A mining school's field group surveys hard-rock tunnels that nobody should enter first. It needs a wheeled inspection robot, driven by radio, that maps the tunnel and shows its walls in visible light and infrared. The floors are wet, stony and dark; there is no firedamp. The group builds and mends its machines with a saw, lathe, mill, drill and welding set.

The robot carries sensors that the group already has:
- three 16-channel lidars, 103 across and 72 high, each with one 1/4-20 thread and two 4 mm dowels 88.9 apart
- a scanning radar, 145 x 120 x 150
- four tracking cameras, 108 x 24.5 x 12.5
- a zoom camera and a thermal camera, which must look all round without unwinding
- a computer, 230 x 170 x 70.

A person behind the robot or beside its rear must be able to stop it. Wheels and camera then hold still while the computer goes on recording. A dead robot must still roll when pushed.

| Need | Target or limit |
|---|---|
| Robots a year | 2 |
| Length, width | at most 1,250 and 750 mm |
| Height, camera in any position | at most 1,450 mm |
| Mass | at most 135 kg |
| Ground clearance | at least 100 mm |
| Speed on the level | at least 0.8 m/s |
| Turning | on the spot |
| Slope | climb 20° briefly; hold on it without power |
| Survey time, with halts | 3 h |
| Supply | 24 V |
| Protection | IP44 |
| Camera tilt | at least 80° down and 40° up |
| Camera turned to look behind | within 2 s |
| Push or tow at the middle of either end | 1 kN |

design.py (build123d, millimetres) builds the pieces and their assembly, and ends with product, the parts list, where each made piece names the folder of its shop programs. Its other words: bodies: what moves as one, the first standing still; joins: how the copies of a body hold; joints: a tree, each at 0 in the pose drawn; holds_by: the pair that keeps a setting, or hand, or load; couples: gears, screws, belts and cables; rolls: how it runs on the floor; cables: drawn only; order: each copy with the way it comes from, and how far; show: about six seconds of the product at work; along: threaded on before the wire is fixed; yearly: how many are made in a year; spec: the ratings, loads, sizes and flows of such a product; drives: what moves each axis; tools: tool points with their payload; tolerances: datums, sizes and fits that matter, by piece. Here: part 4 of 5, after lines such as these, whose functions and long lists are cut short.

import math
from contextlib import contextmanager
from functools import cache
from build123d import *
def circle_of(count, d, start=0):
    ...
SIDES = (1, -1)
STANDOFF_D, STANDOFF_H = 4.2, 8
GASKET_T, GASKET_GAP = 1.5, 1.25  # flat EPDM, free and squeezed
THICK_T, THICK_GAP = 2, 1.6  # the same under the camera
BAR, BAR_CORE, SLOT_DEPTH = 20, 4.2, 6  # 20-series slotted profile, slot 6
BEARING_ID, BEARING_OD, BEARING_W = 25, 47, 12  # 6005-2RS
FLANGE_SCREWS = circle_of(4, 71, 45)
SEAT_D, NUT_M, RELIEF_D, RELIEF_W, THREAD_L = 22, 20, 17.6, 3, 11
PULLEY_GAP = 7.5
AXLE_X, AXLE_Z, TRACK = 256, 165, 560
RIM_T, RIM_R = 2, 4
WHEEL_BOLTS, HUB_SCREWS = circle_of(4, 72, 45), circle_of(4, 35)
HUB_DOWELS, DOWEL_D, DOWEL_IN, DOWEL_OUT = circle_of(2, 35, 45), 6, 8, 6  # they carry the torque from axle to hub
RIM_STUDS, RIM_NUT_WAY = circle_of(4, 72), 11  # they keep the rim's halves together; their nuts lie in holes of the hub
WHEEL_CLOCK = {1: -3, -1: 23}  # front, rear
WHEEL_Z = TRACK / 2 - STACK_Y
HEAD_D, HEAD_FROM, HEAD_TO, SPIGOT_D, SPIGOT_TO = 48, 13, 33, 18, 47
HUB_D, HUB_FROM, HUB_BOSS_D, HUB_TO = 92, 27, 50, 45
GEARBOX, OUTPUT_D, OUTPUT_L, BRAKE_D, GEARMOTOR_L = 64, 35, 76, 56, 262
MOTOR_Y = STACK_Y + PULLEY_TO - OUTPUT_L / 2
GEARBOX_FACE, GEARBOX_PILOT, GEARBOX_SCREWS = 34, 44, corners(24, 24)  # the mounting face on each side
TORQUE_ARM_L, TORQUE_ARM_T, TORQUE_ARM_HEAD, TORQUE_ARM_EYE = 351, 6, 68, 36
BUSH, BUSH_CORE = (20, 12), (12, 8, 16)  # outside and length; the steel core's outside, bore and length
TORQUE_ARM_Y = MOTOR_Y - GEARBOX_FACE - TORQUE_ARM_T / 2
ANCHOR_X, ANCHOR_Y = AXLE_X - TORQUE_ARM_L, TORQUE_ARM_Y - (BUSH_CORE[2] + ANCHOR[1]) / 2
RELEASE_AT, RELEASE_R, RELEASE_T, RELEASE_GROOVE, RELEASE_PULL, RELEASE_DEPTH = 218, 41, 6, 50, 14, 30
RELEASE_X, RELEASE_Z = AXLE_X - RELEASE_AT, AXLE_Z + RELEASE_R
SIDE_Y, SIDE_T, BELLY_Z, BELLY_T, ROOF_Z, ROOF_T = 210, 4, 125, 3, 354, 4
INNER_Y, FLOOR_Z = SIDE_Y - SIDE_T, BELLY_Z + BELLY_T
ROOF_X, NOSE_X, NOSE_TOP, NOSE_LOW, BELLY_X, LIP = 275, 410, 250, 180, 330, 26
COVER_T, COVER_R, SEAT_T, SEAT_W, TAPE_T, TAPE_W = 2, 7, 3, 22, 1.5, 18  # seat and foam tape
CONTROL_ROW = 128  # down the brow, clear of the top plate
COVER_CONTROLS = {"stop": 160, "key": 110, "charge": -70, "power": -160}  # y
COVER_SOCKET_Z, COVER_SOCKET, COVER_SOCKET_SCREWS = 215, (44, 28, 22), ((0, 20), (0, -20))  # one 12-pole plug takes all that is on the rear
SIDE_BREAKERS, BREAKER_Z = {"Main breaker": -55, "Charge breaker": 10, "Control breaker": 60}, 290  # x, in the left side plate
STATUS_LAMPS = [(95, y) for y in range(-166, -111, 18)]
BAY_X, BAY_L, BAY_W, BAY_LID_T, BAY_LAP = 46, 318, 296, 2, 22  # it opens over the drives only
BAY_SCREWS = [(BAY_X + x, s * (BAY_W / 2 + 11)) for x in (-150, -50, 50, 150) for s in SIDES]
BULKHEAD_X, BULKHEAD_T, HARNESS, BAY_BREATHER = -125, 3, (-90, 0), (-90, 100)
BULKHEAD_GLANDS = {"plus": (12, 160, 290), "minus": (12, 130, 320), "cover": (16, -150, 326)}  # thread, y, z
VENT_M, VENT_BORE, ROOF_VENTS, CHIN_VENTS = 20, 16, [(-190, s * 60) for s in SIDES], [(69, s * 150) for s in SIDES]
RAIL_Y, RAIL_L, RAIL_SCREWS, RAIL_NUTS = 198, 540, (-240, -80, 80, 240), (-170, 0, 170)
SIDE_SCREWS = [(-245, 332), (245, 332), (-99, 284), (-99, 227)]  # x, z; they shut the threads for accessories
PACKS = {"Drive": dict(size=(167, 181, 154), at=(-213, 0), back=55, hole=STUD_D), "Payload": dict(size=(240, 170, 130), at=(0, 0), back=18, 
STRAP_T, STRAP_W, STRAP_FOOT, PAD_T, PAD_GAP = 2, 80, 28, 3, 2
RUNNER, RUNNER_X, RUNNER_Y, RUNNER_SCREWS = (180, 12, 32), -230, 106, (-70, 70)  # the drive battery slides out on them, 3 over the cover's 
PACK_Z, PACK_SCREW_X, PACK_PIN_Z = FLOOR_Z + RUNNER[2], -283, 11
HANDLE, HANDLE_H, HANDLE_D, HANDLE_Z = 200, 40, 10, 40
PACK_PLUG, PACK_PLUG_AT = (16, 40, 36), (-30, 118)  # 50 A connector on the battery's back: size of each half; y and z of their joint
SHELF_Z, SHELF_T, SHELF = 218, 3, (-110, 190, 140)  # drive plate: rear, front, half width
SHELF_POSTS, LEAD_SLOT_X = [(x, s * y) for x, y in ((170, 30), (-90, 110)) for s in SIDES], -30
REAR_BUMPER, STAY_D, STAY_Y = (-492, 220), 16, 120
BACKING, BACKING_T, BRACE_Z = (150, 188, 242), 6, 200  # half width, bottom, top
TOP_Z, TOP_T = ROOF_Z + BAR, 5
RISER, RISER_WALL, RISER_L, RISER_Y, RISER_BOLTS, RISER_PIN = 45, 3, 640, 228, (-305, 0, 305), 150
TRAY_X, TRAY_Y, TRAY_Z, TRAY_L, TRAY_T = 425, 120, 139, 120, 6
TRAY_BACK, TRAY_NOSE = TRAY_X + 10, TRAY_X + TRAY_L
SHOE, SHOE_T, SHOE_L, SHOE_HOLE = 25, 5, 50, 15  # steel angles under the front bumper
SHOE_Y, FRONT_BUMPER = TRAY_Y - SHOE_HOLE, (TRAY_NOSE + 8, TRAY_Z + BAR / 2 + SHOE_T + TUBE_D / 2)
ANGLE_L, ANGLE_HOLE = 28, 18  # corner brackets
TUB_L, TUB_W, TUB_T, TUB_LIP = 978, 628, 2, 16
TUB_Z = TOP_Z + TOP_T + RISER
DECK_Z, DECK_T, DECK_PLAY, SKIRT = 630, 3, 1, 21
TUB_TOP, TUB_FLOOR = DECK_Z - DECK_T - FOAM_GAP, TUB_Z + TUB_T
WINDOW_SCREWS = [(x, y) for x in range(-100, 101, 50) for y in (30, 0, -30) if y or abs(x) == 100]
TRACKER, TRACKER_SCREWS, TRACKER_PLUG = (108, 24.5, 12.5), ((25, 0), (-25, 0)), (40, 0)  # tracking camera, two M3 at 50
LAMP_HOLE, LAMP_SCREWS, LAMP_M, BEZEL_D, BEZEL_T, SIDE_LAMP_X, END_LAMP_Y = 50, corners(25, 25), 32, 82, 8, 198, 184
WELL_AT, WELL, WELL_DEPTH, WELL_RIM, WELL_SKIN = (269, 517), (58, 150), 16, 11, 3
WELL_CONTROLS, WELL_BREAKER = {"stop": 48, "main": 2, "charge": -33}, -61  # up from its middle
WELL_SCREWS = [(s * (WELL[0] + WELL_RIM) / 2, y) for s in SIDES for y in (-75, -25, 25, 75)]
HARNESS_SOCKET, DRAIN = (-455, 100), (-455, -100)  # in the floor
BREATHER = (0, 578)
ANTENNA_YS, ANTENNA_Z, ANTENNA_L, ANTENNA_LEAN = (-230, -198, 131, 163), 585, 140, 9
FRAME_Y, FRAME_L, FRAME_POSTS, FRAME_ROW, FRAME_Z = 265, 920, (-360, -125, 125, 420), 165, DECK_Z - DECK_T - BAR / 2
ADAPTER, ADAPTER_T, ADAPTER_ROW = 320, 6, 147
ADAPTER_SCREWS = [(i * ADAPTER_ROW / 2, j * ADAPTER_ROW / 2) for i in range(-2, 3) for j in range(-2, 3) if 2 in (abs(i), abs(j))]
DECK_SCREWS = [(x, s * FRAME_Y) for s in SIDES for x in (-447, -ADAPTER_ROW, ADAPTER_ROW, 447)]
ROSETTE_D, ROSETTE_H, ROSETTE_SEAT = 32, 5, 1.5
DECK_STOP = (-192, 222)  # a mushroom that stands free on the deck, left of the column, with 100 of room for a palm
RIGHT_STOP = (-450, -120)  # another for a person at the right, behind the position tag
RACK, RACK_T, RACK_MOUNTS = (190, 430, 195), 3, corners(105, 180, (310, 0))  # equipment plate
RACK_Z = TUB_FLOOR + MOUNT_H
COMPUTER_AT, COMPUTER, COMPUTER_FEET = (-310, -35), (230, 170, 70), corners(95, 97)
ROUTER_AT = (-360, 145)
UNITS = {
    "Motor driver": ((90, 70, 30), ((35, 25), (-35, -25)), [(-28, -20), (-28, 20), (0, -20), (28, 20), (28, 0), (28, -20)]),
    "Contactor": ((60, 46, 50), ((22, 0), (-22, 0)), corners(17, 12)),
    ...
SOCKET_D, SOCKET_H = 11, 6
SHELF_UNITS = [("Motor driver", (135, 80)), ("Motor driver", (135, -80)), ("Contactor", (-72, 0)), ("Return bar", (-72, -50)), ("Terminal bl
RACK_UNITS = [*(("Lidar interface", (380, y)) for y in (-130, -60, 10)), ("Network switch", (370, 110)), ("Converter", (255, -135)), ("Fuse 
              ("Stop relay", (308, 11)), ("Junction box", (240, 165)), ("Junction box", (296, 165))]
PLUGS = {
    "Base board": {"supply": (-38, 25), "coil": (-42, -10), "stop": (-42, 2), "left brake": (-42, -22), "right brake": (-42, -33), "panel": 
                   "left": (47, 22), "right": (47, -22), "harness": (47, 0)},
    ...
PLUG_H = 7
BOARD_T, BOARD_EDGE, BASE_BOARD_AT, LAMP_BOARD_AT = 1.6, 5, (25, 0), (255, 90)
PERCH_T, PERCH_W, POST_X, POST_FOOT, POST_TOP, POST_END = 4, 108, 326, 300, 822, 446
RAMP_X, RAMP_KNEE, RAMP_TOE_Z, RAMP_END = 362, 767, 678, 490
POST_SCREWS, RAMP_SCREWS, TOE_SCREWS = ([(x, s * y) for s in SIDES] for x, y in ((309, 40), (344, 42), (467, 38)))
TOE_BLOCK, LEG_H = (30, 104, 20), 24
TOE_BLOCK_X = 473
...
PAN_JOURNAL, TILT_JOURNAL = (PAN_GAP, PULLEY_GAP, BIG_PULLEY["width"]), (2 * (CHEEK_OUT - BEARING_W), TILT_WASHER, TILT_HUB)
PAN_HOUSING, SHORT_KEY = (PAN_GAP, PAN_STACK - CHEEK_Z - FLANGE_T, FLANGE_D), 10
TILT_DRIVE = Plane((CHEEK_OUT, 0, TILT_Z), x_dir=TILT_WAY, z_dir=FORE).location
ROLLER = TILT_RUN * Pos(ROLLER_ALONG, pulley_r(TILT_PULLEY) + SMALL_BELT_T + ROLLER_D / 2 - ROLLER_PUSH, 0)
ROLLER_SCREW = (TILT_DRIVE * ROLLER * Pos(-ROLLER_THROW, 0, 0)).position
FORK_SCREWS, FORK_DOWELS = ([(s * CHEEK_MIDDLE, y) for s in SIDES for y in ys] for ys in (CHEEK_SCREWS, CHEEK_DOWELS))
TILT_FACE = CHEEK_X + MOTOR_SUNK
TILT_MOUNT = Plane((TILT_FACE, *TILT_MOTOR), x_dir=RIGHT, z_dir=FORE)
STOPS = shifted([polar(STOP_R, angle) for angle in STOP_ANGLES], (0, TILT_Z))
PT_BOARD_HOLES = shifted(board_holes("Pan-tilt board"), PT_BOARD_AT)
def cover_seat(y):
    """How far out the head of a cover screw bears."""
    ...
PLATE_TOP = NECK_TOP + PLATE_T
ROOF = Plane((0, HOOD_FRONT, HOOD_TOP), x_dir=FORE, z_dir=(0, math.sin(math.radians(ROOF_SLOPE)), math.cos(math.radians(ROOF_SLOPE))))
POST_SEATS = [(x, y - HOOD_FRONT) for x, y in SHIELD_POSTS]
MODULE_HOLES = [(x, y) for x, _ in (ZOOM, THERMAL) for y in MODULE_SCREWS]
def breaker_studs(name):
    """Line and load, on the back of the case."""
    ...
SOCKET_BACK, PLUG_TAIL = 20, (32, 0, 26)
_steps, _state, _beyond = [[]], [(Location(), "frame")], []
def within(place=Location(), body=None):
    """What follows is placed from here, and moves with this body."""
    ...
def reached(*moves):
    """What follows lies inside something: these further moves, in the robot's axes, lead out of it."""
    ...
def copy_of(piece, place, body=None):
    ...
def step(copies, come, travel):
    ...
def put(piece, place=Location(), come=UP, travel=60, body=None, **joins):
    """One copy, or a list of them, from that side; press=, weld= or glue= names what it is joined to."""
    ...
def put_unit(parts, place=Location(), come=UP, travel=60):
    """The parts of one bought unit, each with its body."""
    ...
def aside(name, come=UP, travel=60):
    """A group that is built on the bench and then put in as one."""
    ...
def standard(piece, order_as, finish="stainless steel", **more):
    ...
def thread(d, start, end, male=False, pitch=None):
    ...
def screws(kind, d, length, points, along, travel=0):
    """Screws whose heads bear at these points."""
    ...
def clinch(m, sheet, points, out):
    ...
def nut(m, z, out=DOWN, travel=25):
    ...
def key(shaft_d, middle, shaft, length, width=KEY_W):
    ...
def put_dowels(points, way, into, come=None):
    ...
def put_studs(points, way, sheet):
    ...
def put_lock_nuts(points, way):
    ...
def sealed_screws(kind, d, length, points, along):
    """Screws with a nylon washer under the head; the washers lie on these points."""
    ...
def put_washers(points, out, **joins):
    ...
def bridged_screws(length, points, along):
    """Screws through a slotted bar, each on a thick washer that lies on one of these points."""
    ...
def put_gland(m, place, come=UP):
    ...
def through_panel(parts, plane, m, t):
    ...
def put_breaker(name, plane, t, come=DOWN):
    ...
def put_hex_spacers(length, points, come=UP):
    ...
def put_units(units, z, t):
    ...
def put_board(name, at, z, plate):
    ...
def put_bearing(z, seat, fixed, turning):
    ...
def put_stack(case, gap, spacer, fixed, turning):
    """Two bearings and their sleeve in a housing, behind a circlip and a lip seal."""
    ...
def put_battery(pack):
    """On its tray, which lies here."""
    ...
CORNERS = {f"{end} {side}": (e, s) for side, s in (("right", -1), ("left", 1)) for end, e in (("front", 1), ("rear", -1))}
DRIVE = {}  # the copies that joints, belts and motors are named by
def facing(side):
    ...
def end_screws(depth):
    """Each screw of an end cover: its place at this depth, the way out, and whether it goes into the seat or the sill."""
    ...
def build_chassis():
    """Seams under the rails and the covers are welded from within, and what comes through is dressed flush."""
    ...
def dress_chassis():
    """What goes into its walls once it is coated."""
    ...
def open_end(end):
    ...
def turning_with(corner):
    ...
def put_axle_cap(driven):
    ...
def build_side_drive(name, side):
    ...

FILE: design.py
def release_axis(side):
    return Plane((RELEASE_X, side * MOTOR_Y, AXLE_Z), x_dir=RIGHT, z_dir=AFT)


def build_gearmotor(name, side):
    corner, inward, y = "front " + name, RIGHT * side, side * MOTOR_Y
    face = Plane((AXLE_X, y - side * GEARBOX_FACE, AXLE_Z), x_dir=FORE, z_dir=inward)
    with aside(name + " gearmotor", [inward * (OUTPUT_L + 1), UP * 35, FORE * 560]):
        output = Plane((AXLE_X, y, AXLE_Z), x_dir=FORE, z_dir=-inward).location * Rot(0, 0, WHEEL_CLOCK[1])
        DRIVE[name, "motor"] = [copy_of("Gearmotor", Plane((AXLE_X, y, AXLE_Z), x_dir=FORE, z_dir=RIGHT)), copy_of("Gearmotor output", output, corner)]
        step([*DRIVE[name, "motor"], copy_of("Release lever", release_axis(side), name + " release")], UP, 0)
        with within(face):
            arm = put("Torque arm", travel=20)
            screws("Cap", 6, 16, at_z(GEARBOX_SCREWS, TORQUE_ARM_T), DOWN)
            put("Torque bush", (-TORQUE_ARM_L, 0, TORQUE_ARM_T / 2), travel=20, press=arm)
    with turning_with(corner), open_end(1):
        put_axle_cap(True)


def anchor_torque_arms():
    put("Torque anchor", [(ANCHOR_X, s * ANCHOR_Y, FLOOR_Z) for s in SIDES], travel=250)
    for s in SIDES:
        screws("Cap", 8, 30, [(ANCHOR_X, s * (TORQUE_ARM_Y + BUSH_CORE[2] / 2), AXLE_Z)], RIGHT * s)
    screws("Button", 5, 12, at_z(ANCHOR_FEET, BELLY_Z), UP)


def put_on_posts(posts, z):
    put_hex_spacers(z - FLOOR_Z, at_z(posts, FLOOR_Z))
    screws("Button", 5, 12, at_z(posts, BELLY_Z), UP)


def build_base_electrics():
    put_on_posts(SHELF_POSTS, SHELF_Z)
    with aside("drive plate", travel=200):
        plate = put("Drive plate", (0, 0, SHELF_Z))
        put_units(SHELF_UNITS, SHELF_Z, SHELF_T)
        put_board("Base board", BASE_BOARD_AT, SHELF_Z, plate)
    screws("Button", 5, 12, at_z(SHELF_POSTS, SHELF_Z + SHELF_T), DOWN)


DRIVE_PACK = Pos(*PACKS["Drive"]["at"], PACK_Z)
PACK_PLUG_PLACE = DRIVE_PACK * Pos(0, 0, STRAP_T) * PLUG_JOINT.location


def build_drive_battery():
    back = -tray_end("Drive")
    put("Battery runner", [(RUNNER_X, s * RUNNER_Y, FLOOR_Z) for s in SIDES], [UP * 70, AFT * 320])
    screws("Button", 5, 12, at_z(RUNNER_FEET, BELLY_Z), UP)
    with within(DRIVE_PACK):
        with aside("drive battery", AFT, 320):
            put_studs(at_z(strap_screws("Drive"), 0), UP, put("Drive battery tray"))
            put("Battery handle", Plane((back, 0, HANDLE_Z), x_dir=LEFT, z_dir=AFT), AFT)
            screws("Button", 5, 10, at_x(HANDLE_FEET, back + STRAP_T), AFT)
            battery = put_battery("Drive")
            put_lock_nuts(at_z(strap_screws("Drive"), 2 * STRAP_T), UP)
        with open_end(-1):
            screws("Button", 5, 10, at_z(PACK_SCREWS, STRAP_T), DOWN)
    put("Battery plug", PACK_PLUG_PLACE, [LEFT * 20, AFT * 200], press=battery)


def rear_brow(s, y):
    return brow(-1).shift_origin(brow(-1).from_local_coords((s, -y, 0)))


def put_plugs():
    line = [Vector(p) for p in bumper_line()]
    for end, bend in ((line[0], line[1]), (line[-1], line[-2])):
        way = (end - bend).normalized()
        put("Tube plug", Plane(end, z_dir=way), way, 20, press=DRIVE["bumper"])


def build_covers():
    for name, end in (("Front", 1), ("Rear", -1)):
        with within(facing(end)):
            put("Cover tape", come=FORE, travel=200, glue=[DRIVE["seat", end], DRIVE["sill", end]])
            for p, out, sheet in end_screws(-BELLY_T):
                put_washers([p], out, glue=DRIVE[sheet, end])
        with aside(name + " cover", FORE * end, 200):
            cover = put(name + " cover", facing(end))
            put("Nose backing", facing(end) * Pos(NOSE_X - COVER_T, 0, 0), AFT * end, 150, weld=cover)
            if end < 0:
                for control, parts in (("stop", ["Stop switch", "Stop mushroom"]), ("key", ["Key switch"]), ("charge", ["Charging socket"]), ("power", ["Power button"])):
                    through_panel(parts, rear_brow(CONTROL_ROW, COVER_CONTROLS[control]), 22, COVER_T)
                for at in CHIN_VENTS:
                    through_panel(["Battery vent"], facing(end) * CHIN_FACE.location * Pos(*at), VENT_M, COVER_T)
                for at in STATUS_LAMPS:
                    through_panel(["Status lamp"], rear_brow(*at), 8, COVER_T)
                with aside("rear bumper", AFT), within(Pos(REAR_BUMPER[0], 0, REAR_BUMPER[1]) * facing(-1)):
                    DRIVE["bumper"] = put("Rear bumper")
                    put("Bumper stay", [Plane((-STAY_L, s * STAY_Y, 0), x_dir=UP, z_dir=FORE) for s in SIDES], AFT, weld=DRIVE["bumper"])
                    put_plugs()
                screws("Cap", 8, 20, at_x(STAYS, BACKING_T + COVER_T - NOSE_X), AFT)
                with within(COVER_SOCKET_PLACE):
                    socket = put("Cover socket")
                    screws("Button", 4, 8, at_z(COVER_SOCKET_SCREWS, 3), DOWN)
                    put("Cover plug", COVER_PLUG_JOINT, AFT, 20, press=socket)  # drawn out of the chassis on its loop
        with within(facing(end)):
            for face, points in END_SCREWS:
                screws("Button", 4, 10, on(face, points), -face.z_dir)
    put("Bay gasket", (0, 0, ROOF_Z + GASKET_GAP - GASKET_T))
    with aside("bay lid"), within((0, 0, ROOF_Z + GASKET_GAP)):
        put("Bay lid")
        through_panel(["Breather"], Pos(*BAY_BREATHER, BAY_LID_T), 12, BAY_LID_T)
        put_gland(16, (*HARNESS, BAY_LID_T))
        with within((*HARNESS, 0)):
            nut(16, 0)
    screws("Button", 4, 10, at_z(BAY_SCREWS, ROOF_Z + GASKET_GAP + BAY_LID_T), DOWN)


def put_slot_nuts(bar, length, xs):
    """Slid into the top slot of the bar that lies at this place."""
    with within(bar):
        for x in sorted(xs):
            put("Slot nut", (x, 0, BAR / 2), FORE, length / 2 - x + 10)


def build_rails():
    for s in SIDES:
        screws("Button", 5, 10, [(x, s * SIDE_Y, z) for x, z in SIDE_SCREWS], RIGHT * s)
        rail = Pos(0, s * RAIL_Y, ROOF_Z + BAR / 2)
        with aside(f"rail {s}"):
            put("Rail", rail)
            put_slot_nuts(rail, RAIL_L, RAIL_NUTS)
        screws("Cap", 5, 20, [(x, s * RAIL_Y, TOP_Z - SLOT_DEPTH) for x in RAIL_SCREWS], DOWN)


def build_wheel(corner):
    middle = Pos(0, 0, WHEEL_Z)
    with turning_with(corner):
        put_dowels(at_z(HUB_DOWELS, HEAD_TO - DOWEL_IN), UP, DRIVE[corner, "axle"])
        put("Wheel hub")
        screws("Cap", 6, 20, at_z(HUB_SCREWS, HUB_TO), DOWN)
        with aside(corner + " wheel", travel=130):
            put_studs(at_z(RIM_STUDS, WHEEL_Z + RIM_T), DOWN, put("Rim half", middle))
            DRIVE[corner, "tyre"] = copy_of("Tyre", middle * Rot(180 * (corner == "rear right"), 0, 0))
            step([DRIVE[corner, "tyre"], copy_of("Inner tube", middle)], DOWN, 130)
            put("Inner rim half", middle * Rot(0, 180, 0), DOWN, 90)
            put_lock_nuts(at_z(RIM_STUDS, HUB_FACE), DOWN)
        screws("Button", 8, 16, at_z(WHEEL_BOLTS, WHEEL_Z + RIM_T), DOWN)


def along_y(x, z):
    return Pos(x, 0, z) * Rot(0, 0, 90)


def build_top_plate():
    top, front = TRAY_Z + BAR / 2, TRAY_NOSE + BAR / 2
    with aside("top plate", travel=260):
        put("Top plate", (0, 0, TOP_Z))
        with aside("tray", DOWN):
            put("Tray cross bar", along_y(TRAY_BACK, TRAY_Z))
            for s in SIDES:
                arm, hanger = (ARM_X, s * TRAY_Y, TRAY_Z), Plane((TRAY_X, s * TRAY_Y, TOP_Z - HANGER_L / 2), x_dir=UP, z_dir=FORE)
                put("Tray arm", arm, LEFT * s)
                bridged_screws(35, [(TRAY_BACK, s * (TRAY_Y + BAR / 2), TRAY_Z)], RIGHT * s)
                put_slot_nuts(arm, TRAY_L, [ARM_HANGER + BAR / 2 + ANGLE_HOLE])
                put("Tray hanger", hanger)
                bridged_screws(35, [(TRAY_X, s * TRAY_Y, TRAY_Z - BAR / 2)], UP)
                put_slot_nuts(hanger, HANGER_L, [top + ANGLE_HOLE - hanger.origin.Z])
                with within((TRAY_X + BAR / 2, s * TRAY_Y, top)):
                    put("Corner bracket")
                    screws("Button", 5, 8, [(ANGLE_HOLE, 0, 3)], DOWN)
                    screws("Button", 5, 8, [(3, 0, ANGLE_HOLE)], AFT)
            put("Tray panel", ((TRAY_BACK + TRAY_NOSE) / 2, 0, TRAY_Z - TRAY_T / 2), FORE, 150)
            nose, inner = Plane((TRAY_NOSE, 0, TRAY_Z), x_dir=LEFT, z_dir=FORE), [s * (SHOE_Y - SHOE_HOLE) for s in SIDES]
            with aside("tray nose", FORE):
                put("Tray nose bar", nose)
                put_slot_nuts(nose, NOSE_BAR_L, inner)
            with aside("front bumper", FORE):
                with within((FRONT_BUMPER[0], 0, FRONT_BUMPER[1])):
                    DRIVE["bumper"] = put("Front bumper")
                put("Bumper shoe", [Plane((front + SHOE_T, s * SHOE_Y, top + SHOE_T), x_dir=AFT, z_dir=DOWN) for s in SIDES], DOWN, weld=DRIVE["bumper"])
                with within((FRONT_BUMPER[0], 0, FRONT_BUMPER[1])):
                    put_plugs()
                    put("Cable tie", Plane((0, 0, 0), x_dir=FORE, z_dir=LEFT), "tied", tie=DRIVE["bumper"])
            screws("Button", 5, 40, [(front + SHOE_T, s * TRAY_Y, TRAY_Z) for s in SIDES], AFT)
            screws("Button", 5, 10, [(front + SHOE_T, y, TRAY_Z) for y in inner], AFT)
        screws("Button", 5, 16, [(TRAY_X, s * TRAY_Y, TOP_Z + TOP_T) for s in SIDES], DOWN)
    screws("Button", 5, 10, [(x, s * RAIL_Y, TOP_Z + TOP_T) for x in RAIL_NUTS for s in SIDES], DOWN)
    for y, z in BRACES:
        put("Brace spacer", Plane((NOSE_X, y, z), z_dir=FORE), LEFT * y / TRAY_Y, 30)
    bridged_screws(35, at_x(BRACES, TRAY_X + BAR / 2), AFT)


def build_window(k, plane):
    with within(plane):
        put("Window gasket", (0, 0, -BEZEL_NOSE), DOWN, 40)
        with aside(f"tracking camera {k}", DOWN, 40), within((0, 0, -BEZEL_NOSE)):
            put("Camera holder")
            put("Camera gasket", (0, 0, -HOLDER_SEAT), travel=20)
            put("Tracking camera", (0, 0, GASKET_GAP - HOLDER_SEAT), travel=20)
            screws("Button", 3, 10, at_z(TRACKER_SCREWS, -HOLDER_BACK), UP)
        screws("Tapping", 2.9, 13, at_z(WINDOW_SCREWS, 0), DOWN)


def build_lamp(k, plane):
    with within(plane):
        with aside(f"lamp {k}", DOWN, 30), within((0, 0, -BEZEL_NOSE)):
            put("Lamp bezel")
            put("Lamp", (0, 0, -BEZEL_T), DOWN, 20)
            put("Lamp gasket", travel=10)
        screws("Button", 3, 10, at_z(LAMP_SCREWS, 0), DOWN)


def well_floor(y):
    return Plane(WELL_FACE.from_local_coords((0, y, -WELL_DEPTH)), x_dir=WELL_FACE.x_dir, z_dir=AFT)


def build_well():
    with within(WELL_FACE):
        put("Well gasket", (0, 0, -BEZEL_NOSE), DOWN, 40)
    with aside("control well", [FORE * 60, RIGHT * 20, UP * 220]):
        put("Control well", WELL_FACE)
        for control, parts in (("stop", ["Stop switch", "Stop mushroom"]), ("main", ["Main switch"]), ("charge", ["Payload socket"])):
            through_panel(parts, well_floor(WELL_CONTROLS[control]), 22, WELL_SKIN)
        put_breaker("Charge breaker", well_floor(WELL_BREAKER), WELL_SKIN)
    screws("Tapping", 2.9, 13, on(WELL_FACE, WELL_SCREWS), FORE)


def build_risers():
    for s in SIDES:
        with aside(f"riser {s}", DOWN), within(facing(s) * Pos(0, RISER_Y, TUB_Z - RISER / 2)):
            riser = put("Riser")
            for way in (UP, DOWN):
                put("Riser nut", [Plane(FORE * x + way * RISER / 2, z_dir=-way) for x in RISER_BOLTS], way, 20, crimp=riser)
            put_dowels([(RISER_PIN, 0, DOWEL_IN - RISER / 2)], DOWN, riser)
    screws("Button", 6, 16, at_z(RISER_SCREWS, TUB_FLOOR), DOWN)


HARNESS_PLACE, CAMERA_SOCKET = (Plane(p, x_dir=FORE, z_dir=DOWN) for p in ((*HARNESS_SOCKET, TUB_Z), (0, 0, CAMERA_Z)))


def build_enclosure():
    """It lifts off the base as one: six screws from below, and the harness plug."""
    posts = [(x, s * FRAME_Y) for x in FRAME_POSTS for s in SIDES]
    mounts, feet = RACK_MOUNTS + shifted(COMPUTER_FEET, COMPUTER_AT), shifted(strap_screws("Payload"), PACKS["Payload"]["at"])
    with aside("enclosure", travel=100):
        tub = put("Enclosure tub")
        clinch(5, tub, at_z(feet, TUB_Z), DOWN)
        put("Front wall", come=FORE, weld=tub)
        put("Rear wall", come=AFT, weld=tub)
        build_risers()
        for k, plane in enumerate(WINDOWS):
            build_window(k + 1, plane)
        for k, plane in enumerate(LAMPS):
            build_lamp(k + 1, plane)
        build_well()
        through_panel(["Breather"], rear_wall(*BREATHER), 12, TUB_T)
        for y in ANTENNA_YS:
            through_panel(["Rod antenna"], rear_wall(y, ANTENNA_Z), 8, TUB_T)
        through_panel(["Harness socket"], HARNESS_PLACE, 16, TUB_T)
        through_panel(["Drain plug"], Plane((*DRAIN, TUB_Z), z_dir=DOWN), 12, TUB_T)
        put("Frame post", [Plane((x, y, TUB_FLOOR + POST_L / 2), x_dir=UP, z_dir=FORE) for x, y in posts], travel=220)
        screws("Button", 5, 12, at_z(posts, TUB_Z), UP)
        put("Rubber mount", at_z(mounts, TUB_FLOOR), travel=220)
        screws("Button", 5, 8, at_z(mounts, TUB_Z), UP)
        put_units([("Router", ROUTER_AT)], TUB_Z, TUB_T)
        with within((*PACKS["Payload"]["at"], TUB_FLOOR)):
            put("Payload battery tray")
            put_battery("Payload")
        screws("Button", 5, 10, at_z(feet, TUB_FLOOR + 2 * STRAP_T), DOWN)
    screws("Cap", 6, 20, at_z(RISER_SCREWS, TOP_Z), UP)
    put("Harness plug", HARNESS_PLACE, DOWN, 20)
    put("Computer", (*COMPUTER_AT, RACK_Z), travel=220)
    with aside("equipment plate", travel=220):
        plate = put("Equipment plate", (0, 0, RACK_Z))
        put_units(RACK_UNITS, RACK_Z, RACK_T)
        put_board("Lamp board", LAMP_BOARD_AT, RACK_Z, plate)
    screws("Button", 5, 8, at_z(mounts, RACK_Z + RACK_T), DOWN)
    with aside("frame"):
        put("Frame tie", Pos(0, FRAME_ROW, FRAME_Z))
        put("Frame tie", Pos(0, -FRAME_ROW, FRAME_Z))
        for piece, places in (("Frame cross bar", [(along_y(s * FRAME_ROW, FRAME_Z), FORE * s) for s in SIDES]), ("Frame rail", [(Pos(0, s * FRAME_Y, FRAME_Z), LEFT * s) for s in SIDES])):
            for place, out in places:
                put(piece, place, out)
                bridged_screws(35, [(place * Pos(s * FRAME_ROW, 0, 0)).position + out * BAR / 2 for s in SIDES], -out)
        for s in SIDES:
            put_slot_nuts(Pos(0, s * FRAME_Y, FRAME_Z), FRAME_L, {x for x, _ in DECK_SCREWS})
    screws("Cap", 5, 25, at_z(posts, DECK_Z - DECK_T - SLOT_DEPTH), DOWN)
    put("Deck gasket", (0, 0, TUB_TOP), glue=tub)

def put_lidar(name, bracket):
    with within(LIDAR_SEATS[name]):
        put("Grooved pin", at_z(DOWELS, -PERCH_T), travel=12, press=bracket)
        DRIVE[name, "lidar"] = put_unit({"Lidar base": None, "Lidar window": None, "Lidar cap": None, "Lidar rotor": name + " lidar"}, travel=20)
        tripod = standard("Lidar screw", "socket cap screw 1/4-20 x 1/2", material="stainless steel 304", threads=[thread(6.35, (0, 0, 0), (0, 0, -12.7), True)])
        put(tripod, Plane((0, 0, -PERCH_T), z_dir=DOWN), DOWN, 16)


def build_deck():
    """It lifts off with all that stands on it, by its eight rosette screws; the leads below it have slack and plugs."""
    under = DECK_Z - DECK_T
    with aside("deck"):
        deck = put("Deck")
        clinch(5, deck, at_z(DECK_NUTS, under), DOWN)
        for at in DECK_GLANDS:
            with within((*at, DECK_Z)):
                put_gland(12, Location())
                nut(12, -DECK_T)
        for at in (DECK_STOP, RIGHT_STOP):
            through_panel(["Stop switch", "Stop mushroom"], Pos(*at, DECK_Z), 22, DECK_T)
        with within((*ENTRY_AT, DECK_Z)):
            put("Entry hood")
            sealed_screws("Tapping", 4.2, 13, at_z(ENTRY_SCREWS, -DECK_T), UP)
        put_hex_spacers(LEG_H, at_z(TOE_SCREWS, DECK_Z))
        sealed_screws("Button", 5, 12, at_z(TOE_SCREWS, under), UP)
        put("Ramp block", (TOE_BLOCK_X, 0, DECK_Z + LEG_H))
        with aside("lidar cluster"):
            post = put("Lidar post")
            put_lidar("top", post)
            put_lidar("rear", post)
            with aside("lidar ramp", [DOWN * 15, FORE * 160]):
                ramp = put("Lidar ramp")
                clinch(5, ramp, at_z(RAMP_SCREWS, POST_TOP - 2 * PERCH_T), DOWN)
                put_lidar("slanted", ramp)
            screws("Button", 5, 12, at_z(RAMP_SCREWS, POST_TOP), DOWN)
        screws("Button", 5, 10, at_z(POST_SCREWS, DECK_Z + PERCH_T), DOWN)
        screws("Button", 5, 35, at_z(TOE_SCREWS, RAMP_TOE_Z), DOWN)
        with within((*RADAR_AT, DECK_Z)):
            with aside("radar"):
                put("Radar stand")
                with within((0, 0, RADAR_Z - DECK_Z)):
                    step([copy_of("Radar", Location()), copy_of("Radar plug", Location()), copy_of("Radome", (0, 0, RADAR[2]))], UP, 60)
                    screws("Button", 5, 12, at_z(RADAR_SCREWS, -STAND_T), UP)
            screws("Button", 5, 10, at_z(STAND_SCREWS, STAND_T), DOWN)
        with within((*TAG_AT, DECK_Z)):
            with aside("position tag", travel=100):
                put("Tag housing")
                through_panel(["Breather"], Pos(*TAG_VENT, TAG[2]), 12, SKIN)
                through_panel(["Stub antenna"], Pos(*TAG_STUB, TAG[2]), 8, SKIN)
                through_panel(["Tag button"], Plane((TAG_BUTTON[0], -TAG[1] / 2, TAG_BUTTON[1]), z_dir=RIGHT), 22, SKIN)
                put("Position tag", (20, 0, TAG[2] - 12), DOWN, 100)
                screws("Tapping", 3.5, 9.5, [(20 + s * 28, 0, TAG[2] - 14) for s in SIDES], UP)
            sealed_screws("Tapping", 4.2, 13, at_z(TAG_SCREWS, -DECK_T), UP)
        with within((*CRADLE_AT, DECK_Z)):
            cradle = put("Cradle")
            sealed_screws("Tapping", 4.2, 13, at_z(CRADLE_SCREWS, -DECK_T), UP)
    put("Rosette gasket", at_z(DECK_SCREWS, DECK_Z), travel=20)
    put("Deck rosette", at_z(DECK_SCREWS, DECK_Z + GASKET_GAP), travel=20)
    sealed_screws("Button", 5, 12, at_z(DECK_SCREWS, DECK_Z + GASKET_GAP + ROSETTE_SEAT), DOWN)
    with within(Pos(*CRADLE_AT, DECK_Z) * PAD_SEAT.location):
        put("Hand controller", come=LEFT, travel=80, rests=cradle)


FOOT = Pos(0, 0, CAMERA_Z)
COLUMN = FOOT * Rot(0, 0, PAN_POSE)
HEAD = COLUMN * Pos(0, 0, TILT_Z) * Rot(-TILT_POSE, 0, 0)
PAN_AXIS = Plane((0, 0, PAN_STACK), x_dir=FORE, z_dir=DOWN).location
TILT_AXIS = Plane((-CHEEK_OUT, 0, 0), x_dir=UP, z_dir=AFT).location
PT_BOARD = Plane((-CHEEK_OUT - STANDOFF_H, *PT_BOARD_AT), x_dir=RIGHT, z_dir=AFT)


@contextmanager
def placed(place, body):
    _state.append((place, body))
    yield
    _state.pop()


def put_stepper(name, face, wall_t):
    with within(face):
        DRIVE[name, "motor"] = put_unit({name.title() + " stepper": None, name.title() + " stepper shaft": name + " motor"}, come=DOWN)
        screws("Sunk", 3, wall_t + 6, at_z(STEPPER_SCREWS, wall_t), DOWN)


def put_pinion(name, piece, pulley, place):
    with within(place, name + " motor"):
        DRIVE[name, "small"] = put(piece, travel=40)
        put(standard("Set screw M4x5", "ISO4026 M4x5"), Plane((8.5, 0, pulley["screw"]), z_dir=FORE), FORE, 50)


def put_big_pulley(name, pulley, stack, spacer, shaft, recessed=False):
    gap, spacer_l, width = stack
    seat = bearing_end(gap) - spacer_l
    put(spacer, (0, 0, seat), DOWN, 45)
    key(SEAT_D, key_middle(*stack), shaft, SHORT_KEY)
    hub_inward = Plane((0, 0, seat), x_dir=FORE, z_dir=DOWN)
    DRIVE[name, "big"] = put(pulley, hub_inward if recessed else (0, 0, seat - width), DOWN, 45)
    nut(NUT_M, seat - width)


def build_fork():
    pan_pulley, bridge_top = PAN_STACK - bearing_end(PAN_GAP) + PULLEY_GAP, BRIDGE_Z + BRIDGE_T
    stage = put("Pan stage")
    with aside("pan hub"), within(PAN_AXIS):
        put_stack("Pan hub", PAN_GAP, "Pan sleeve", "column", "frame")
    screws("Button", 6, 16, at_z(FLANGE_SCREWS, STAGE_Z), UP)
    with placed(FOOT * PAN_AXIS, "frame"):
        put_big_pulley("pan", "Big pulley", PAN_JOURNAL, "Pulley sleeve", put("Pan spindle", travel=100))
        mark = standard("Set screw M6x12", "ISO4026 M6x12", "zinc steel")
        put(mark, Plane((*PAN_MARK, PAN_STACK - pan_pulley - BIG_PULLEY["width"]), z_dir=DOWN), DOWN, 15)
    with aside("pan motor"):  # its belt drops over the big pulley before the cheeks close in
        put("Fork bridge")
        face = Plane((0, PAN_MOTOR_Y, bridge_top), x_dir=LEFT, z_dir=DOWN)
        put_stepper("pan", face, BRIDGE_T)
        put_pinion("pan", "Small pulley", SMALL_PULLEY, face.offset(bridge_top - pan_pulley - BIG_PULLEY["width"]))
        put("Pan sensor", (*PAN_SENSOR, BRIDGE_Z), travel=20)
        put(standard("Thin nut M8x1", "ISO4035 M8x1"), (*PAN_SENSOR, bridge_top), travel=30)
        DRIVE["pan", "belt"] = put("Pan belt", Pos(0, 0, pan_pulley + BIG_PULLEY["width"] / 2) * Rot(0, 0, 90), "wound")
    with aside("drive cheek", FORE, 140):
        DRIVE["cheek", 1] = put("Drive cheek")
        put_stepper("tilt", TILT_MOUNT, CHEEK_T - MOTOR_SUNK)
    DRIVE["cheek", -1] = put("Cable cheek", come=AFT)
    put_dowels(at_z(FORK_DOWELS, STAGE_Z), UP, stage, DOWN)
    screws("Button", 5, 20, at_z(FORK_SCREWS, STAGE_Z), UP)
    for s in SIDES:
        seats = [(y, BRIDGE_Z + BRIDGE_T / 2) for y in BRIDGE_SCREWS]
        put_washers(at_x(seats, s * CHEEK_OUT), FORE * s)
        screws("Cap", 5, 25, at_x(seats, s * (CHEEK_OUT + 1)), FORE * -s)
    put("Rotor driver", travel=110)
    screws("Button", 3, 16, [(*DRIVER_SCREW, DRIVER_TOP)], DOWN)


def put_tilt_bearing(side):
    with within(Plane((side * CHEEK_OUT, 0, 0), x_dir=UP, z_dir=FORE * side)):
        put("Tilt sleeve", Plane((0, 0, -BEARING_W), z_dir=DOWN), travel=80)
        put_bearing(-BEARING_W, DRIVE["cheek", side], "column", "head")


def build_tilt():
    with aside("column shell", travel=300):
        shell = put("Column shell")
        for s in SIDES:
            put("Shaft seal", Plane((s * (CHEEK_X - 0.3), 0, TILT_Z), z_dir=FORE * -s), FORE * -s, 15, glue=shell)
    for s in SIDES:
        screws("Tapping", 4.2, 25, at_x(SHELL_SCREWS, s * CHEEK_OUT), FORE * -s)
    with placed(HEAD, "head"):
        put("Neck cap", travel=120)
        put_tilt_bearing(-1)
        with within(TILT_AXIS):
            shaft = put("Tilt shaft", travel=190)
            put("Stop lever", (0, 0, TILT_HEAD - LEVER_T), travel=40)
            put(standard("Set screw M4x8", "ISO4026 M4x8"), Plane((0, FLATS / 2 + 8, TILT_HEAD - LEVER_T / 2), z_dir=LEFT), LEFT, 12)
            key(BEARING_ID, -CHEEK_OUT - NECK_KEY_X, shaft, SHORT_KEY)
        put("Neck", travel=100)  # while the drive side is still open
        screws("Cap", 5, 40, at_z(CAP_SCREWS, CAP_SEAT), DOWN)
        put_tilt_bearing(1)
        with within(TILT_AXIS):
            put_big_pulley("tilt", "Tilt pulley", TILT_JOURNAL, "Tilt washer", shaft, recessed=True)
    put_pinion("tilt", "Tilt pinion", TILT_PINION, TILT_MOUNT.offset(CHEEK_T - MOTOR_SUNK + TILT_WASHER))
    DRIVE["tilt", "roller"] = put_unit({"Tension bush": None, "Tension roller": "tilt roller"}, TILT_DRIVE * ROLLER, FORE)[1]
    screws("Button", 5, 30, [ROLLER_SCREW + FORE * ROLLER_H], AFT)
    DRIVE["tilt", "belt"] = put("Tilt belt", TILT_DRIVE * Pos(0, 0, TILT_WASHER + TILT_PULLEY["width"] / 2), "wound")
    for p in at_x(STOPS, -CHEEK_OUT):
        put("Stop ring", Plane(p, z_dir=AFT), AFT, press=screws("Cap", 8, 12, [p], FORE))
    put("Tilt sensor", Plane((-CHEEK_OUT, 0, TILT_SENSOR[1]), x_dir=RIGHT, z_dir=AFT), [AFT * 12, DOWN * 15, AFT * 50])
    screws("Button", 3, 16, at_x([TILT_SENSOR], -CHEEK_OUT - 8), FORE)
    put("Board spacer", [Plane(p, z_dir=AFT) for p in at_x(PT_BOARD_HOLES, -CHEEK_OUT)], AFT)
    put("Pan-tilt board", PT_BOARD, AFT)
    screws("Button", 3, 6, at_x(PT_BOARD_HOLES, PT_BOARD.origin.X - BOARD_T), FORE)
    for piece, s in (("Drive cover", 1), ("Cable cover", -1)):
        put(piece + " tape", come=FORE * s, glue=shell)
        put(piece, come=FORE * s)
        screws("Tapping", 3.5, 9.5, [(s * cover_seat(y), y, z) for y, z in COVER_SCREWS], FORE * -s)


def build_head():
    with aside("head plate"):
        plate = put("Head plate")
        put("Cable grommet", (0, 0, PLATE_TOP), travel=15, press=plate)
        put_units([("Video encoder", ENCODER_AT)], NECK_TOP, PLATE_T)
    screws("Cap", 5, 16, at_z(NECK_SCREWS, PLATE_TOP), DOWN)
    with aside("optics"):
        put("Optics shelf")
        put("Zoom camera", (ZOOM[0], 0, 0))
        put("Thermal camera", (THERMAL[0], 0, 0))
        screws("Button", 3, 6, at_z(MODULE_HOLES, OPTICS_Z - OPTICS_T), UP)
    screws("Button", 4, 8, at_z(OPTICS_SCREWS, PLATE_TOP + OPTICS_T), DOWN)
    put("Hood gasket", (0, 0, PLATE_TOP), travel=130)
    with aside("hood", [UP * HOOD_LIFT, RIGHT * HOOD_SHIFT, UP * 130]):
        hood = put("Head hood")
        face = put("Head face", come=RIGHT, glue=hood)
        for piece, (x, _) in (("Zoom window", ZOOM), ("Thermal window", THERMAL)):
            put(piece, Plane((x, HOOD_FRONT + PANE_T, LENS_Z), z_dir=RIGHT), RIGHT, 20, glue=face)
        put("Weather shield", come=ROOF.z_dir, travel=120)
        screws("Tapping", 3.5, 13, on(ROOF, POST_SEATS, -SKIN), ROOF.z_dir)
    screws("Tapping", 3.5, 16, at_z(HOOD_SCREWS, NECK_TOP), UP)


def build_foot():
    put("Foot lid", come=DOWN)
    screws("Cap", 5, 16, at_z(SPINDLE_SCREWS, LID_SPIGOT), UP)
    with within(Plane((0, 0, LID_SPIGOT), x_dir=FORE, z_dir=DOWN)):
        step([copy_of("Slip ring", Location()), copy_of("Slip ring rotor", Rot(0, 0, -PAN_POSE), "column")], UP, 30)
        screws("Button", 3, 8, at_z(RING_SCREWS, 2.5), DOWN)
    with aside("foot", DOWN, 80):
        foot = put("Camera foot")
        for s in SIDES:
            with within(facing(s)):
                put("Foot lug", come=LEFT, travel=40)
                screws("Button", 4, 16, at_z(EAR_SCREWS, LUG_SEAT), DOWN)
        put("Hatch tape", come=FORE, glue=foot)
        put("Foot hatch", come=FORE)
        screws("Button", 3, 8, at_x(HATCH_SCREWS, HATCH_SEAT), AFT)
        put("Camera socket", Plane((0, 0, 0), x_dir=FORE, z_dir=DOWN), DOWN, 25)
    screws("Cap", 5, 120, at_z(TIE_SCREWS, TIE_SEAT), UP)
    put("Foot gasket", (0, 0, -THICK_T), DOWN)
    put("Adapter plate", (0, 0, -THICK_GAP - ADAPTER_T), DOWN)
    screws("Cap", 8, 20, at_z(FOOT_BOLTS, -THICK_GAP - ADAPTER_T), UP)


def build_camera():
    put("Adapter gasket", (0, 0, DECK_Z))
    with aside("camera"):
        with placed(COLUMN, "column"):
            build_fork()
            build_tilt()
        with placed(HEAD, "head"):
            build_head()
        with placed(FOOT, "frame"):
            build_foot()
        put("Camera plug", CAMERA_SOCKET, DOWN, 20)  # drawn up through the deck on its slack
    screws("Button", 5, 16, [(x, y, CAMERA_Z - THICK_GAP) for x, y in ADAPTER_SCREWS if abs(x) == ADAPTER_ROW], DOWN)
    for s in SIDES:
        with reached(LEFT * s * 55, UP * 620):
            screws("Button", 5, 16, [(x, y, CAMERA_Z - THICK_GAP) for x, y in ADAPTER_SCREWS if abs(x) < ADAPTER_ROW and y * s > 0], DOWN)


WHEEL_SIDES = {"right": -1, "left": 1}
build_chassis()
dress_chassis()
for side_name, side_sign in WHEEL_SIDES.items():
    build_side_drive(side_name, side_sign)
for side_name, side_sign in WHEEL_SIDES.items():
    build_gearmotor(side_name, side_sign)
anchor_torque_arms()
build_base_electrics()
build_drive_battery()
build_covers()
build_rails()
build_top_plate()
build_enclosure()
for corner_name in CORNERS:
    build_wheel(corner_name)
build_deck()
build_camera()


# ================================================================ cables
# Drive rail, 24 V from the lead-acid battery: 5 A on average (level travel at survey pace, with halts), 24 A rated, 60 A peak. The pack's 80 A fuse, battery plug, 50 A breaker
#   and isolator in the left side plate, contactor, then each driver (limited to 30 A) and its gearmotor, and back by the return bar; single cores of 6 mm2, two to each motor.
#   Each encoder goes to its driver, and each driver's serial lead to the base board.
#   Behind the isolator, by short links of 6 mm2: a 10 A breaker for the charging socket, and a 3 A breaker for the power button, which switches the base board's supply.
#   All that is on the rear cover (mushroom, key, power button, charging socket, lamps) hangs on one 12-pole plug; its lead comes from the terminal block, with a loop that
#   lets the cover come 300 aft.
#   Stop loop, 24 V 1 A: base board, the contact of the brakes' release handle, rear mushroom, key switch, and by the harness the mushrooms of rear wall and deck. It feeds the
#   contactor's coil, both spring-applied wheel brakes (0.3 A each, switched on the board) and the stop relay. With the loop open or the base off, no motor has power and the
#   brakes hold, unless the handle is pulled: that needs no power.
#   The four status lamps hang on the board's panel plug. The harness also carries RS-232 from the board's MAX232 to the computer. No fans.
# Payload rail, 24 V from the LiFePO4 battery: 8 A on average (lamps dimmed), 13 A at most. 25 A fuse, main switch, fuse block, then computer (3 A), lamp board (4 A,
#   six lamps; RS-232 from the computer), camera (1 A), camera motors (2 A, through the stop relay), radar (1 A) and converter (2 A). A 10 A breaker guards its charging socket.
#   12 V rail from the converter, 4 A: three lidar interfaces, network switch, router. 5 V by USB from the computer: tracking cameras, position tag.
#   One junction box joins the radar's supply and Ethernet into its one lead, and another does so for the camera.
# Camera: both 24 V rails and Ethernet through its plug and the slip ring to the pan-tilt board. On the motor rail: a DRV8825 for each stepper (1.2 A rms) and both
#   spring-applied brakes (0.2 A each), which hold at a stop, a reset or switch-off. Two encoders, two home switches, and the head's lead through the tilt shaft to the
#   video encoder, which feeds the zoom and the thermal camera and passes the computer's orders to the board. The board stores the tilt's count while the brake holds.
# On each board, plugs that are alike have the same pin-out: the stop loop has a latching Micro-Fit, status lamps and encoders have JST PH, the others JST XH or VH.
# Only the heavy leads are single cores; each of the others is one sheath with its return and signals.
CABLES = []
RED, DARK, DATA = "#b01818 rubber", "black rubber", "#50565e rubber"


def lead(d, points, finish=DARK, place=Location(), body="frame", then=None):
    """A cable along straight runs with round bends; then = (run, body) hands it over to another body."""
    line = [(place * Pos(*p)).position for p in points]
    line = [p for p, before in zip(line, [None, *line]) if before is None or (p - before).length > 0.01]
    runs = [b - a for a, b in zip(line, line[1:])]
    through = [(0, line[0], runs[0])]
    for k, (a, b) in enumerate(zip(runs, runs[1:])):
        room = min(a.length * (0.98 if k == 0 else 0.49), b.length * (0.98 if k == len(runs) - 2 else 0.49))
        back = min(room, 4 * d * math.tan(math.radians(a.get_angle(b)) / 2))
        through += [(k, line[k + 1] - a.normalized() * back, a), (k + 1, line[k + 1] + b.normalized() * back, b)] if back > 0.01 else []
    through.append((len(runs), line[-1], runs[-1]))
    CABLES.append({"d": d, "finish": finish, "through": [[then[1] if then and k >= then[0] else body, [round(c, 2) for c in p], [round(c, 4) for c in way.normalized()]] for k, p, way in through]})


def jumper(d, a, b, z, finish=DARK, via=(), **where):
    """Up from one socket, across at height z, and down or up to the other."""
    lead(d, [a, (*a[:2], z), *at_z(via, z), (*b[:2], z), b], finish, **where)


def feed(d, a, z, plane, depth, finish=DARK, via=(), at=(0, 0), run=None):
    """From a socket, across at height z, and into the back of a part in a wall."""
    end, start = (plane.from_local_coords((*at, -v)) for v in (depth, depth + (run or 4.5 * d)))
    lead(d, [a, (*a[:2], z), *at_z(via, z), (start.X, start.Y, z), start, end], finish)


def sockets(name, at, z):
    return at_z(shifted(UNITS[name][2], at), z + UNITS[name][0][2] + SOCKET_H)


def plugs(name, at, z):
    return {plug: (x + at[0], y + at[1], z + STANDOFF_H + BOARD_T + PLUG_H) for plug, (x, y) in PLUGS[name].items()}


def behind(plane, depth, x=0, y=0):
    return plane.from_local_coords((x, y, -depth))


def wire_rear_cover():
    """Each control goes to the cover's socket."""
    stop, lock, charge, power = (rear_brow(CONTROL_ROW, y) for y in COVER_CONTROLS.values())
    lamps = [rear_brow(*at) for at in STATUS_LAMPS]

    def to_socket(d, plane, depth, run, y, z, finish=DARK):
        pin, turn = COVER_SOCKET_PLACE.from_local_coords((y, z, COVER_SOCKET[2])), behind(plane, depth + run)
        lead(d, [behind(plane, depth), turn, (turn.X, y, turn.Z), (turn.X, y, pin.Z), pin] if turn.Z - pin.Z > 6 * d else [behind(plane, depth), turn, (turn.X, y, pin.Z), pin], finish)

    lead(3, [behind(stop, 40), behind(stop, 58), behind(lock, 58, -5), behind(lock, 36, -5)])
    to_socket(3, lock, 36, 14, 15, 8)
    to_socket(4, charge, 26, 16, -15, 8, RED)
    to_socket(3, power, 30, 22, -5, 0, RED)
    to_socket(3, lamps[-1], 16, 34, 5, 0, DATA)
    for lamp, other in zip(lamps, lamps[1:]):
        lead(2, [behind(lamp, 16), behind(lamp, 26), behind(other, 26), behind(other, 16)], DATA)


def wire_base():
    *drivers, contactor, returns, terminals = (sockets(name, at, SHELF_Z + SHELF_T) for name, at in SHELF_UNITS)
    plug = plugs("Base board", BASE_BOARD_AT, SHELF_Z)
    plus, minus = ((PACK_PLUG_PLACE * Pos(0, s * 8, PACK_PLUG[1])).position for s in (-1, 1))
    main, charging, control = ([behind(side_wall(at, BREAKER_Z), SIDE_T + 6 - z, x) for x, _, z in breaker_studs(name)] for name, at in SIDE_BREAKERS.items())

    def through_gland(name, before, after):
        _, y, z = BULKHEAD_GLANDS[name]
        return [(before, y, z), (after, y, z)]

    def from_stud(d, stud, z, socket, via=()):
        """From a ring terminal, inward at height z, and down into a socket."""
        lead(d, [stud, (stud.X, stud.Y, z), *at_z(via, z), (*socket[:2], z), socket], RED)

    # battery and breakers
    way = through_gland("plus", -230, -90)
    lead(5, [plus, (plus.X, way[0][1], plus.Z), *way, (main[0].X, main[0].Y, main[0].Z)], RED)
    way = through_gland("minus", -200, -72)
    lead(5, [minus, (minus.X, way[0][1], minus.Z), *way, (*returns[0][:2], way[0][2]), returns[0]])
    from_stud(5, main[1], 332, contactor[2], [(main[1].X, 110)])
    for stud, z in ((charging[0], BREAKER_Z - 30), (control[0], BREAKER_Z - 42)):
        lead(5, [main[1], (main[1].X, main[1].Y, z), (stud.X, stud.Y, z), stud], RED)
    from_stud(3, charging[1], 332, terminals[3])
    from_stud(3, control[1], 326, terminals[7])
    # the rear cover's lead lies beside the battery in an S
    tail = (COVER_SOCKET_PLACE.location * COVER_PLUG_JOINT.location * Pos(0, 0, COVER_PLUG_L)).position
    _, y, z = BULKHEAD_GLANDS["cover"]
    fold = [(tail.X, y, tail.Z), (-155, y, tail.Z), (-155, y, (tail.Z + z) / 2), (-290, y, (tail.Z + z) / 2)]
    lead(8, [tail, *fold, *through_gland("cover", -290, -60), (*terminals[0][:2], z), terminals[0]])
    jumper(3, terminals[1], returns[1], 282, via=[(0, -60)])
    # base board: supply, stop loop and lamps
    jumper(3, terminals[5], plug["supply"], 270, RED)
    jumper(3, returns[2], plug["supply"], 288, via=[(-72, -30), (-40, -30), (-40, 25)])
    jumper(3, plug["coil"], contactor[3], 297, via=[(-60, -22)])
    jumper(3, terminals[2], plug["stop"], 268)
    contact = behind(RELEASE_PLACE, RELEASE_DEPTH - 6, 0, -10)
    lead(3, [contact, contact + UP * 18, (contact.X, 125, contact.Z + 18), (contact.X, 125, 277), (*plug["stop"][:2], 277), plug["stop"]])
    jumper(4, terminals[4], plug["panel"], 306, DATA)
    # the release rope runs through both levers, with a nipple behind each
    ends = [["release handle", behind(RELEASE_PLACE, RELEASE_DEPTH)], *([name + " release", (RELEASE_X, s * MOTOR_Y, RELEASE_Z)] for name, s in (("left", 1), ("right", -1)))]
    for pair in zip(ends, ends[1:]):
        CABLES.append({"d": 2, "finish": "stainless steel", "through": [[body, list(at), list(RIGHT)] for body, at in pair]})
    # drivers, motors, encoders and brakes
    for (name, side), driver, pole, back in zip((("left", 1), ("right", -1)), drivers, contactor, returns[3:]):
        jumper(5, pole, driver[0], 314 + 3 * side, RED)
        jumper(5, back, driver[1], 303 + 3 * side)
        jumper(3, plug[name], driver[2], 275, DATA)
        for d, socket, y, z, finish in ((5, driver[3], 15, 294, RED), (5, driver[4], 5, 288, DARK), (4, driver[5], -5, 282, DATA), (3, plug[name + " brake"], -15, 262, DARK)):
            y += side * MOTOR_Y
            lead(d, [(AXLE_X - GEARMOTOR_L, y, AXLE_Z), (LEAD_SLOT_X, y, AXLE_Z), (LEAD_SLOT_X, y, z), (*socket[:2], z), socket], finish)
    # harness: a pigtail through the bay lid, with its plug under the enclosure's rear edge
    tail = HARNESS_PLACE.from_local_coords(PLUG_TAIL)
    lead(5, [plug["harness"], (*plug["harness"][:2], 326), (*HARNESS, 326), (*HARNESS, tail.Z), (-220, -60, tail.Z), (-320, tail.Y, tail.Z), tail])

def wire_enclosure():
    *interfaces, switch, converter, fuses, fuse, relay, camera_box, radar_box = (sockets(name, at, RACK_Z + RACK_T) for name, at in RACK_UNITS)
    router, lamp_plugs = sockets("Router", ROUTER_AT, TUB_FLOOR), plugs("Lamp board", LAMP_BOARD_AT, RACK_Z)
    plus, minus = at_z(shifted(PAYLOAD_POLES, PACKS["Payload"]["at"]), TUB_FLOOR + STRAP_T + PACKS["Payload"]["size"][2] + SOCKET_H)
    ports = at_z(shifted(COMPUTER_PORTS, COMPUTER_AT), RACK_Z + COMPUTER[2] + SOCKET_H)
    stop, main, charge = (well_floor(y) for y in WELL_CONTROLS.values())
    line, load = (behind(well_floor(WELL_BREAKER), WELL_SKIN + 10 - z, x) for x, _, z in breaker_studs("Charge breaker"))
    high, low = 592, 578
    # harness: serial link, the far end of the stop loop, and the stop relay's coil
    harness = [tuple(behind(HARNESS_PLACE, SOCKET_BACK, x, y)) for x, y in circle_of(3, 7)]
    jumper(3, harness[0], ports[12], 550, DATA)
    feed(3, harness[1], high, stop, 40, via=[(-400, 215)])
    slack = at_z([(-405, 238), (-335, 238), (-335, 145), (-260, 145), (-260, DECK_STOP[1]), DECK_STOP], low - 6)
    lead(3, [behind(stop, 40, 5), behind(stop, 66, 5), *slack, (*DECK_STOP, DECK_Z - 40)])
    jumper(3, (DECK_STOP[0], DECK_STOP[1] - 6, DECK_Z - 40), (*RIGHT_STOP, DECK_Z - 40), 554, via=[(-300, 60), (-300, RIGHT_STOP[1])])
    jumper(3, harness[2], relay[1], low + 7, via=[(-150, 125), (170, 125)])
    # supply
    jumper(4, plus, fuse[1], high, RED)
    feed(4, fuse[0], high, main, 36, RED, [(-380, 225)], (5, 0), 28)
    feed(4, fuses[0], high - 7, main, 36, RED, [(200, 110), (-380, 215)], (-5, 0), 36)
    lead(4, [behind(main, 36, 5, -5), behind(main, 66, 5, -5), line + FORE * 22, line], RED)
    lead(3, [load, load + FORE * 14, behind(charge, 58, -4), behind(charge, 26, -4)], RED)
    feed(3, fuses[5], high + 6, charge, 26, DARK, [(-380, 235)], (4, 4), 56)
    jumper(4, minus, fuses[5], high)
    jumper(4, fuses[6], ports[0], low)
    jumper(4, fuses[7], converter[0], 510)
    jumper(4, fuses[1], lamp_plugs["supply"], 510)
    for k, interface in enumerate(interfaces):
        jumper(3, converter[1], interface[2], 505 + 4 * k)
        jumper(4, switch[4 + k], interface[1], 520 + 5 * k, DATA)
    jumper(3, converter[2], switch[0], 540)
    jumper(3, converter[3], router[5], low - 4, via=[(150, 20)])
    jumper(4, switch[7], ports[6], low + 5, DATA)
    jumper(4, router[4], ports[13], 545, DATA)
    jumper(3, lamp_plugs["host"], ports[5], low - 5, DATA)
    jumper(3, fuses[4], relay[0], 500)
    jumper(3, relay[2], camera_box[1], 505)
    jumper(3, fuses[3], camera_box[3], 515)
    jumper(4, switch[2], camera_box[0], 535, DATA)
    jumper(3, fuses[2], radar_box[3], 520)
    jumper(4, switch[3], radar_box[1], 500, DATA)
    # lamps, tracking cameras and antennas
    for channel, plane, via in zip((5, 0, 1, 4, 3, 2), LAMPS, ([], [], [(150, 200)], [(150, -200)], [], [])):
        feed(3, lamp_plugs[channel], low - 8 - channel, plane, BEZEL_NOSE + BEZEL_T + LAMP_BACK, via=via)
    for port, plane in zip((2, 10, 4, 1), WINDOWS):
        feed(3.5, ports[port], low + 2, plane, HOLDER_SEAT - GASKET_GAP + BEZEL_NOSE, DATA, at=TRACKER_PLUG, run=22)
    for socket, y in zip(router, ANTENNA_YS):
        lead(2.5, [socket, (*socket[:2], ANTENNA_Z), (-450, y, ANTENNA_Z), (10 - TUB_L / 2, y, ANTENNA_Z)])
    # through the deck, each with a loop that lets the deck lift by 250
    for k, (interface, at, seat, rise, via) in enumerate(zip(interfaces, shifted(ENTRY_GLANDS, ENTRY_AT)[::-1], reversed(LIDAR_SEATS.values()), (692, 712, 712), (
        [(404, 100, 692)], [(347, 20, 716), (347, 105, 730)], [(347, -30, 730), (352, 95, 750), (440, 120, 800)],
    ))):
        end, start = (seat.from_local_coords(Vector(LIDAR_LEAD) + FORE * v) for v in (0, 32))
        x, y = interface[0][:2]
        slack = at_z([(x, y), (200, y), (200, y - 50), (300, y - 50), at], 547 + 6 * k)
        lead(5, [interface[0], *slack, (*at, rise), *via, start, end])
    plug = Vector(*RADAR_AT, RADAR_Z) + Vector(RADAR_LEAD)
    slack = at_z([RADAR_GLAND, (-300, 205), (-300, 110), (-220, 110), (-220, 205), (180, 205), radar_box[0][:2]], 560)
    lead(5, [plug, plug + AFT * 48, (plug.X - 48, plug.Y, 690), (*RADAR_GLAND, 672), *slack, radar_box[0]])
    slack = at_z([ports[7][:2], (-170, -150), (-170, TAG_LEAD[1]), TAG_LEAD], 560)
    lead(3.5, [ports[7], *slack, (*TAG_LEAD, DECK_Z + 37), (TAG_AT[0] + 20, TAG_AT[1], DECK_Z + 37), (TAG_AT[0] + 20, TAG_AT[1], DECK_Z + TAG[2] - 12 - TAG_MODULE[2])], DATA)
    tag, under = Pos(*TAG_AT, DECK_Z), TAG[2] - 12 - TAG_MODULE[2]
    lead(2, [(6, 10, under), (6, 10, TAG_BUTTON[1]), (TAG_BUTTON[0], 30 - TAG[1] / 2, TAG_BUTTON[1])], DATA, tag)
    lead(2, [(6, 20, under), (6, 20, under - 10), (*TAG_STUB, under - 10), (*TAG_STUB, TAG[2] - 13)], place=tag)
    tail = CAMERA_SOCKET.from_local_coords(PLUG_TAIL)
    slack = at_z([(135, -110), (-135, -110), (-135, 175), camera_box[2][:2]], 567)
    lead(7, [tail, (135, 0, tail.Z), *slack, camera_box[2]])


def wire_camera():
    plug = {name: PT_BOARD.from_local_coords((x, y, BOARD_T + PLUG_H)) for name, (x, y) in PLUGS["Pan-tilt board"].items()}
    column = dict(place=COLUMN, body="column")
    gap, (tilt_y, tilt_z), pan_y = -72, TILT_MOTOR, PAN_MOTOR_Y - 8
    motor_x, brake_x, bridge_top = TILT_FACE - GEARHEAD_L - STEPPER_L + 8, TILT_FACE - GEARHEAD_L - STEPPER_L - 8, BRIDGE_Z + BRIDGE_T

    def into(name, d):
        """The last bend, over a plug of the board."""
        return [plug[name] + AFT * 3.2 * d, plug[name]]

    lead(5, [(0, 0, SOCKET_BACK), (0, 0, LID_SPIGOT - 42)], place=FOOT)
    lead(3, [(0, 0, LID_SPIGOT + ROTOR_STUB), (0, 0, 240), (-25, 46, 240), (gap - 12, 46, 240), *into("supply", 3)], **column)
    for name, start, via in (
        ("pan", (-STEPPER / 2, pan_y, 280), [(-32, pan_y, 280), (-36, 46, 280)]),
        ("pan encoder", (6, PAN_MOTOR_Y - 19, bridge_top + GEARHEAD_L + STEPPER_L + 5), [(0, 30, 298), (-30, 30, 276)]),
        ("pan brake", (-6, PAN_MOTOR_Y - 19, bridge_top + GEARHEAD_L + STEPPER_L + 9), [(-6, 36, 302), (-30, 36, 285)]),
        ("tilt", (motor_x, tilt_y + STEPPER / 2, tilt_z), [(motor_x, 42, tilt_z)]),
        ("brake", (brake_x, tilt_y + 19, tilt_z + 6), [(brake_x, 46, tilt_z + 6)]),
        ("tilt encoder", (brake_x, tilt_y + 19, tilt_z - 6), [(brake_x, 46, tilt_z - 6)]),
        ("pan home", (*PAN_SENSOR, BRIDGE_Z + 30), [(*PAN_SENSOR, 248), (-36, 42, 248)]),
    ):
        z = via[-1][2]
        lead(2, [start, *via, (gap - 9, 46, z), *into(name, 2)], **column)
    lead(2, [(-CHEEK_OUT - 4, 14, TILT_SENSOR[1]), (-CHEEK_OUT - 4, 30, TILT_SENSOR[1]), (-CHEEK_OUT - 14, 48, 372), (gap - 9, 38, 335), *into("tilt home", 2)], **column)
    head = lambda *p: (COLUMN.inverse() * HEAD * Pos(*p)).position
    encoder = sockets("Video encoder", ENCODER_AT, PLATE_TOP)
    high = encoder[0][2] + 20
    lead(3, [*into("head", 3)[::-1], (gap - 12, 0, TILT_Z), head(0, 0, 0), head(0, 0, high), head(*encoder[2][:2], high), head(*encoder[2])], then=(3, "head"), **column)
    for (x, _), socket in zip((THERMAL, ZOOM), encoder):
        lead(3, [(x, MODULE_BACK, high), (x, 0, high), (*socket[:2], high), socket], DATA, HEAD, "head")


wire_rear_cover()
wire_base()
wire_enclosure()
wire_camera()
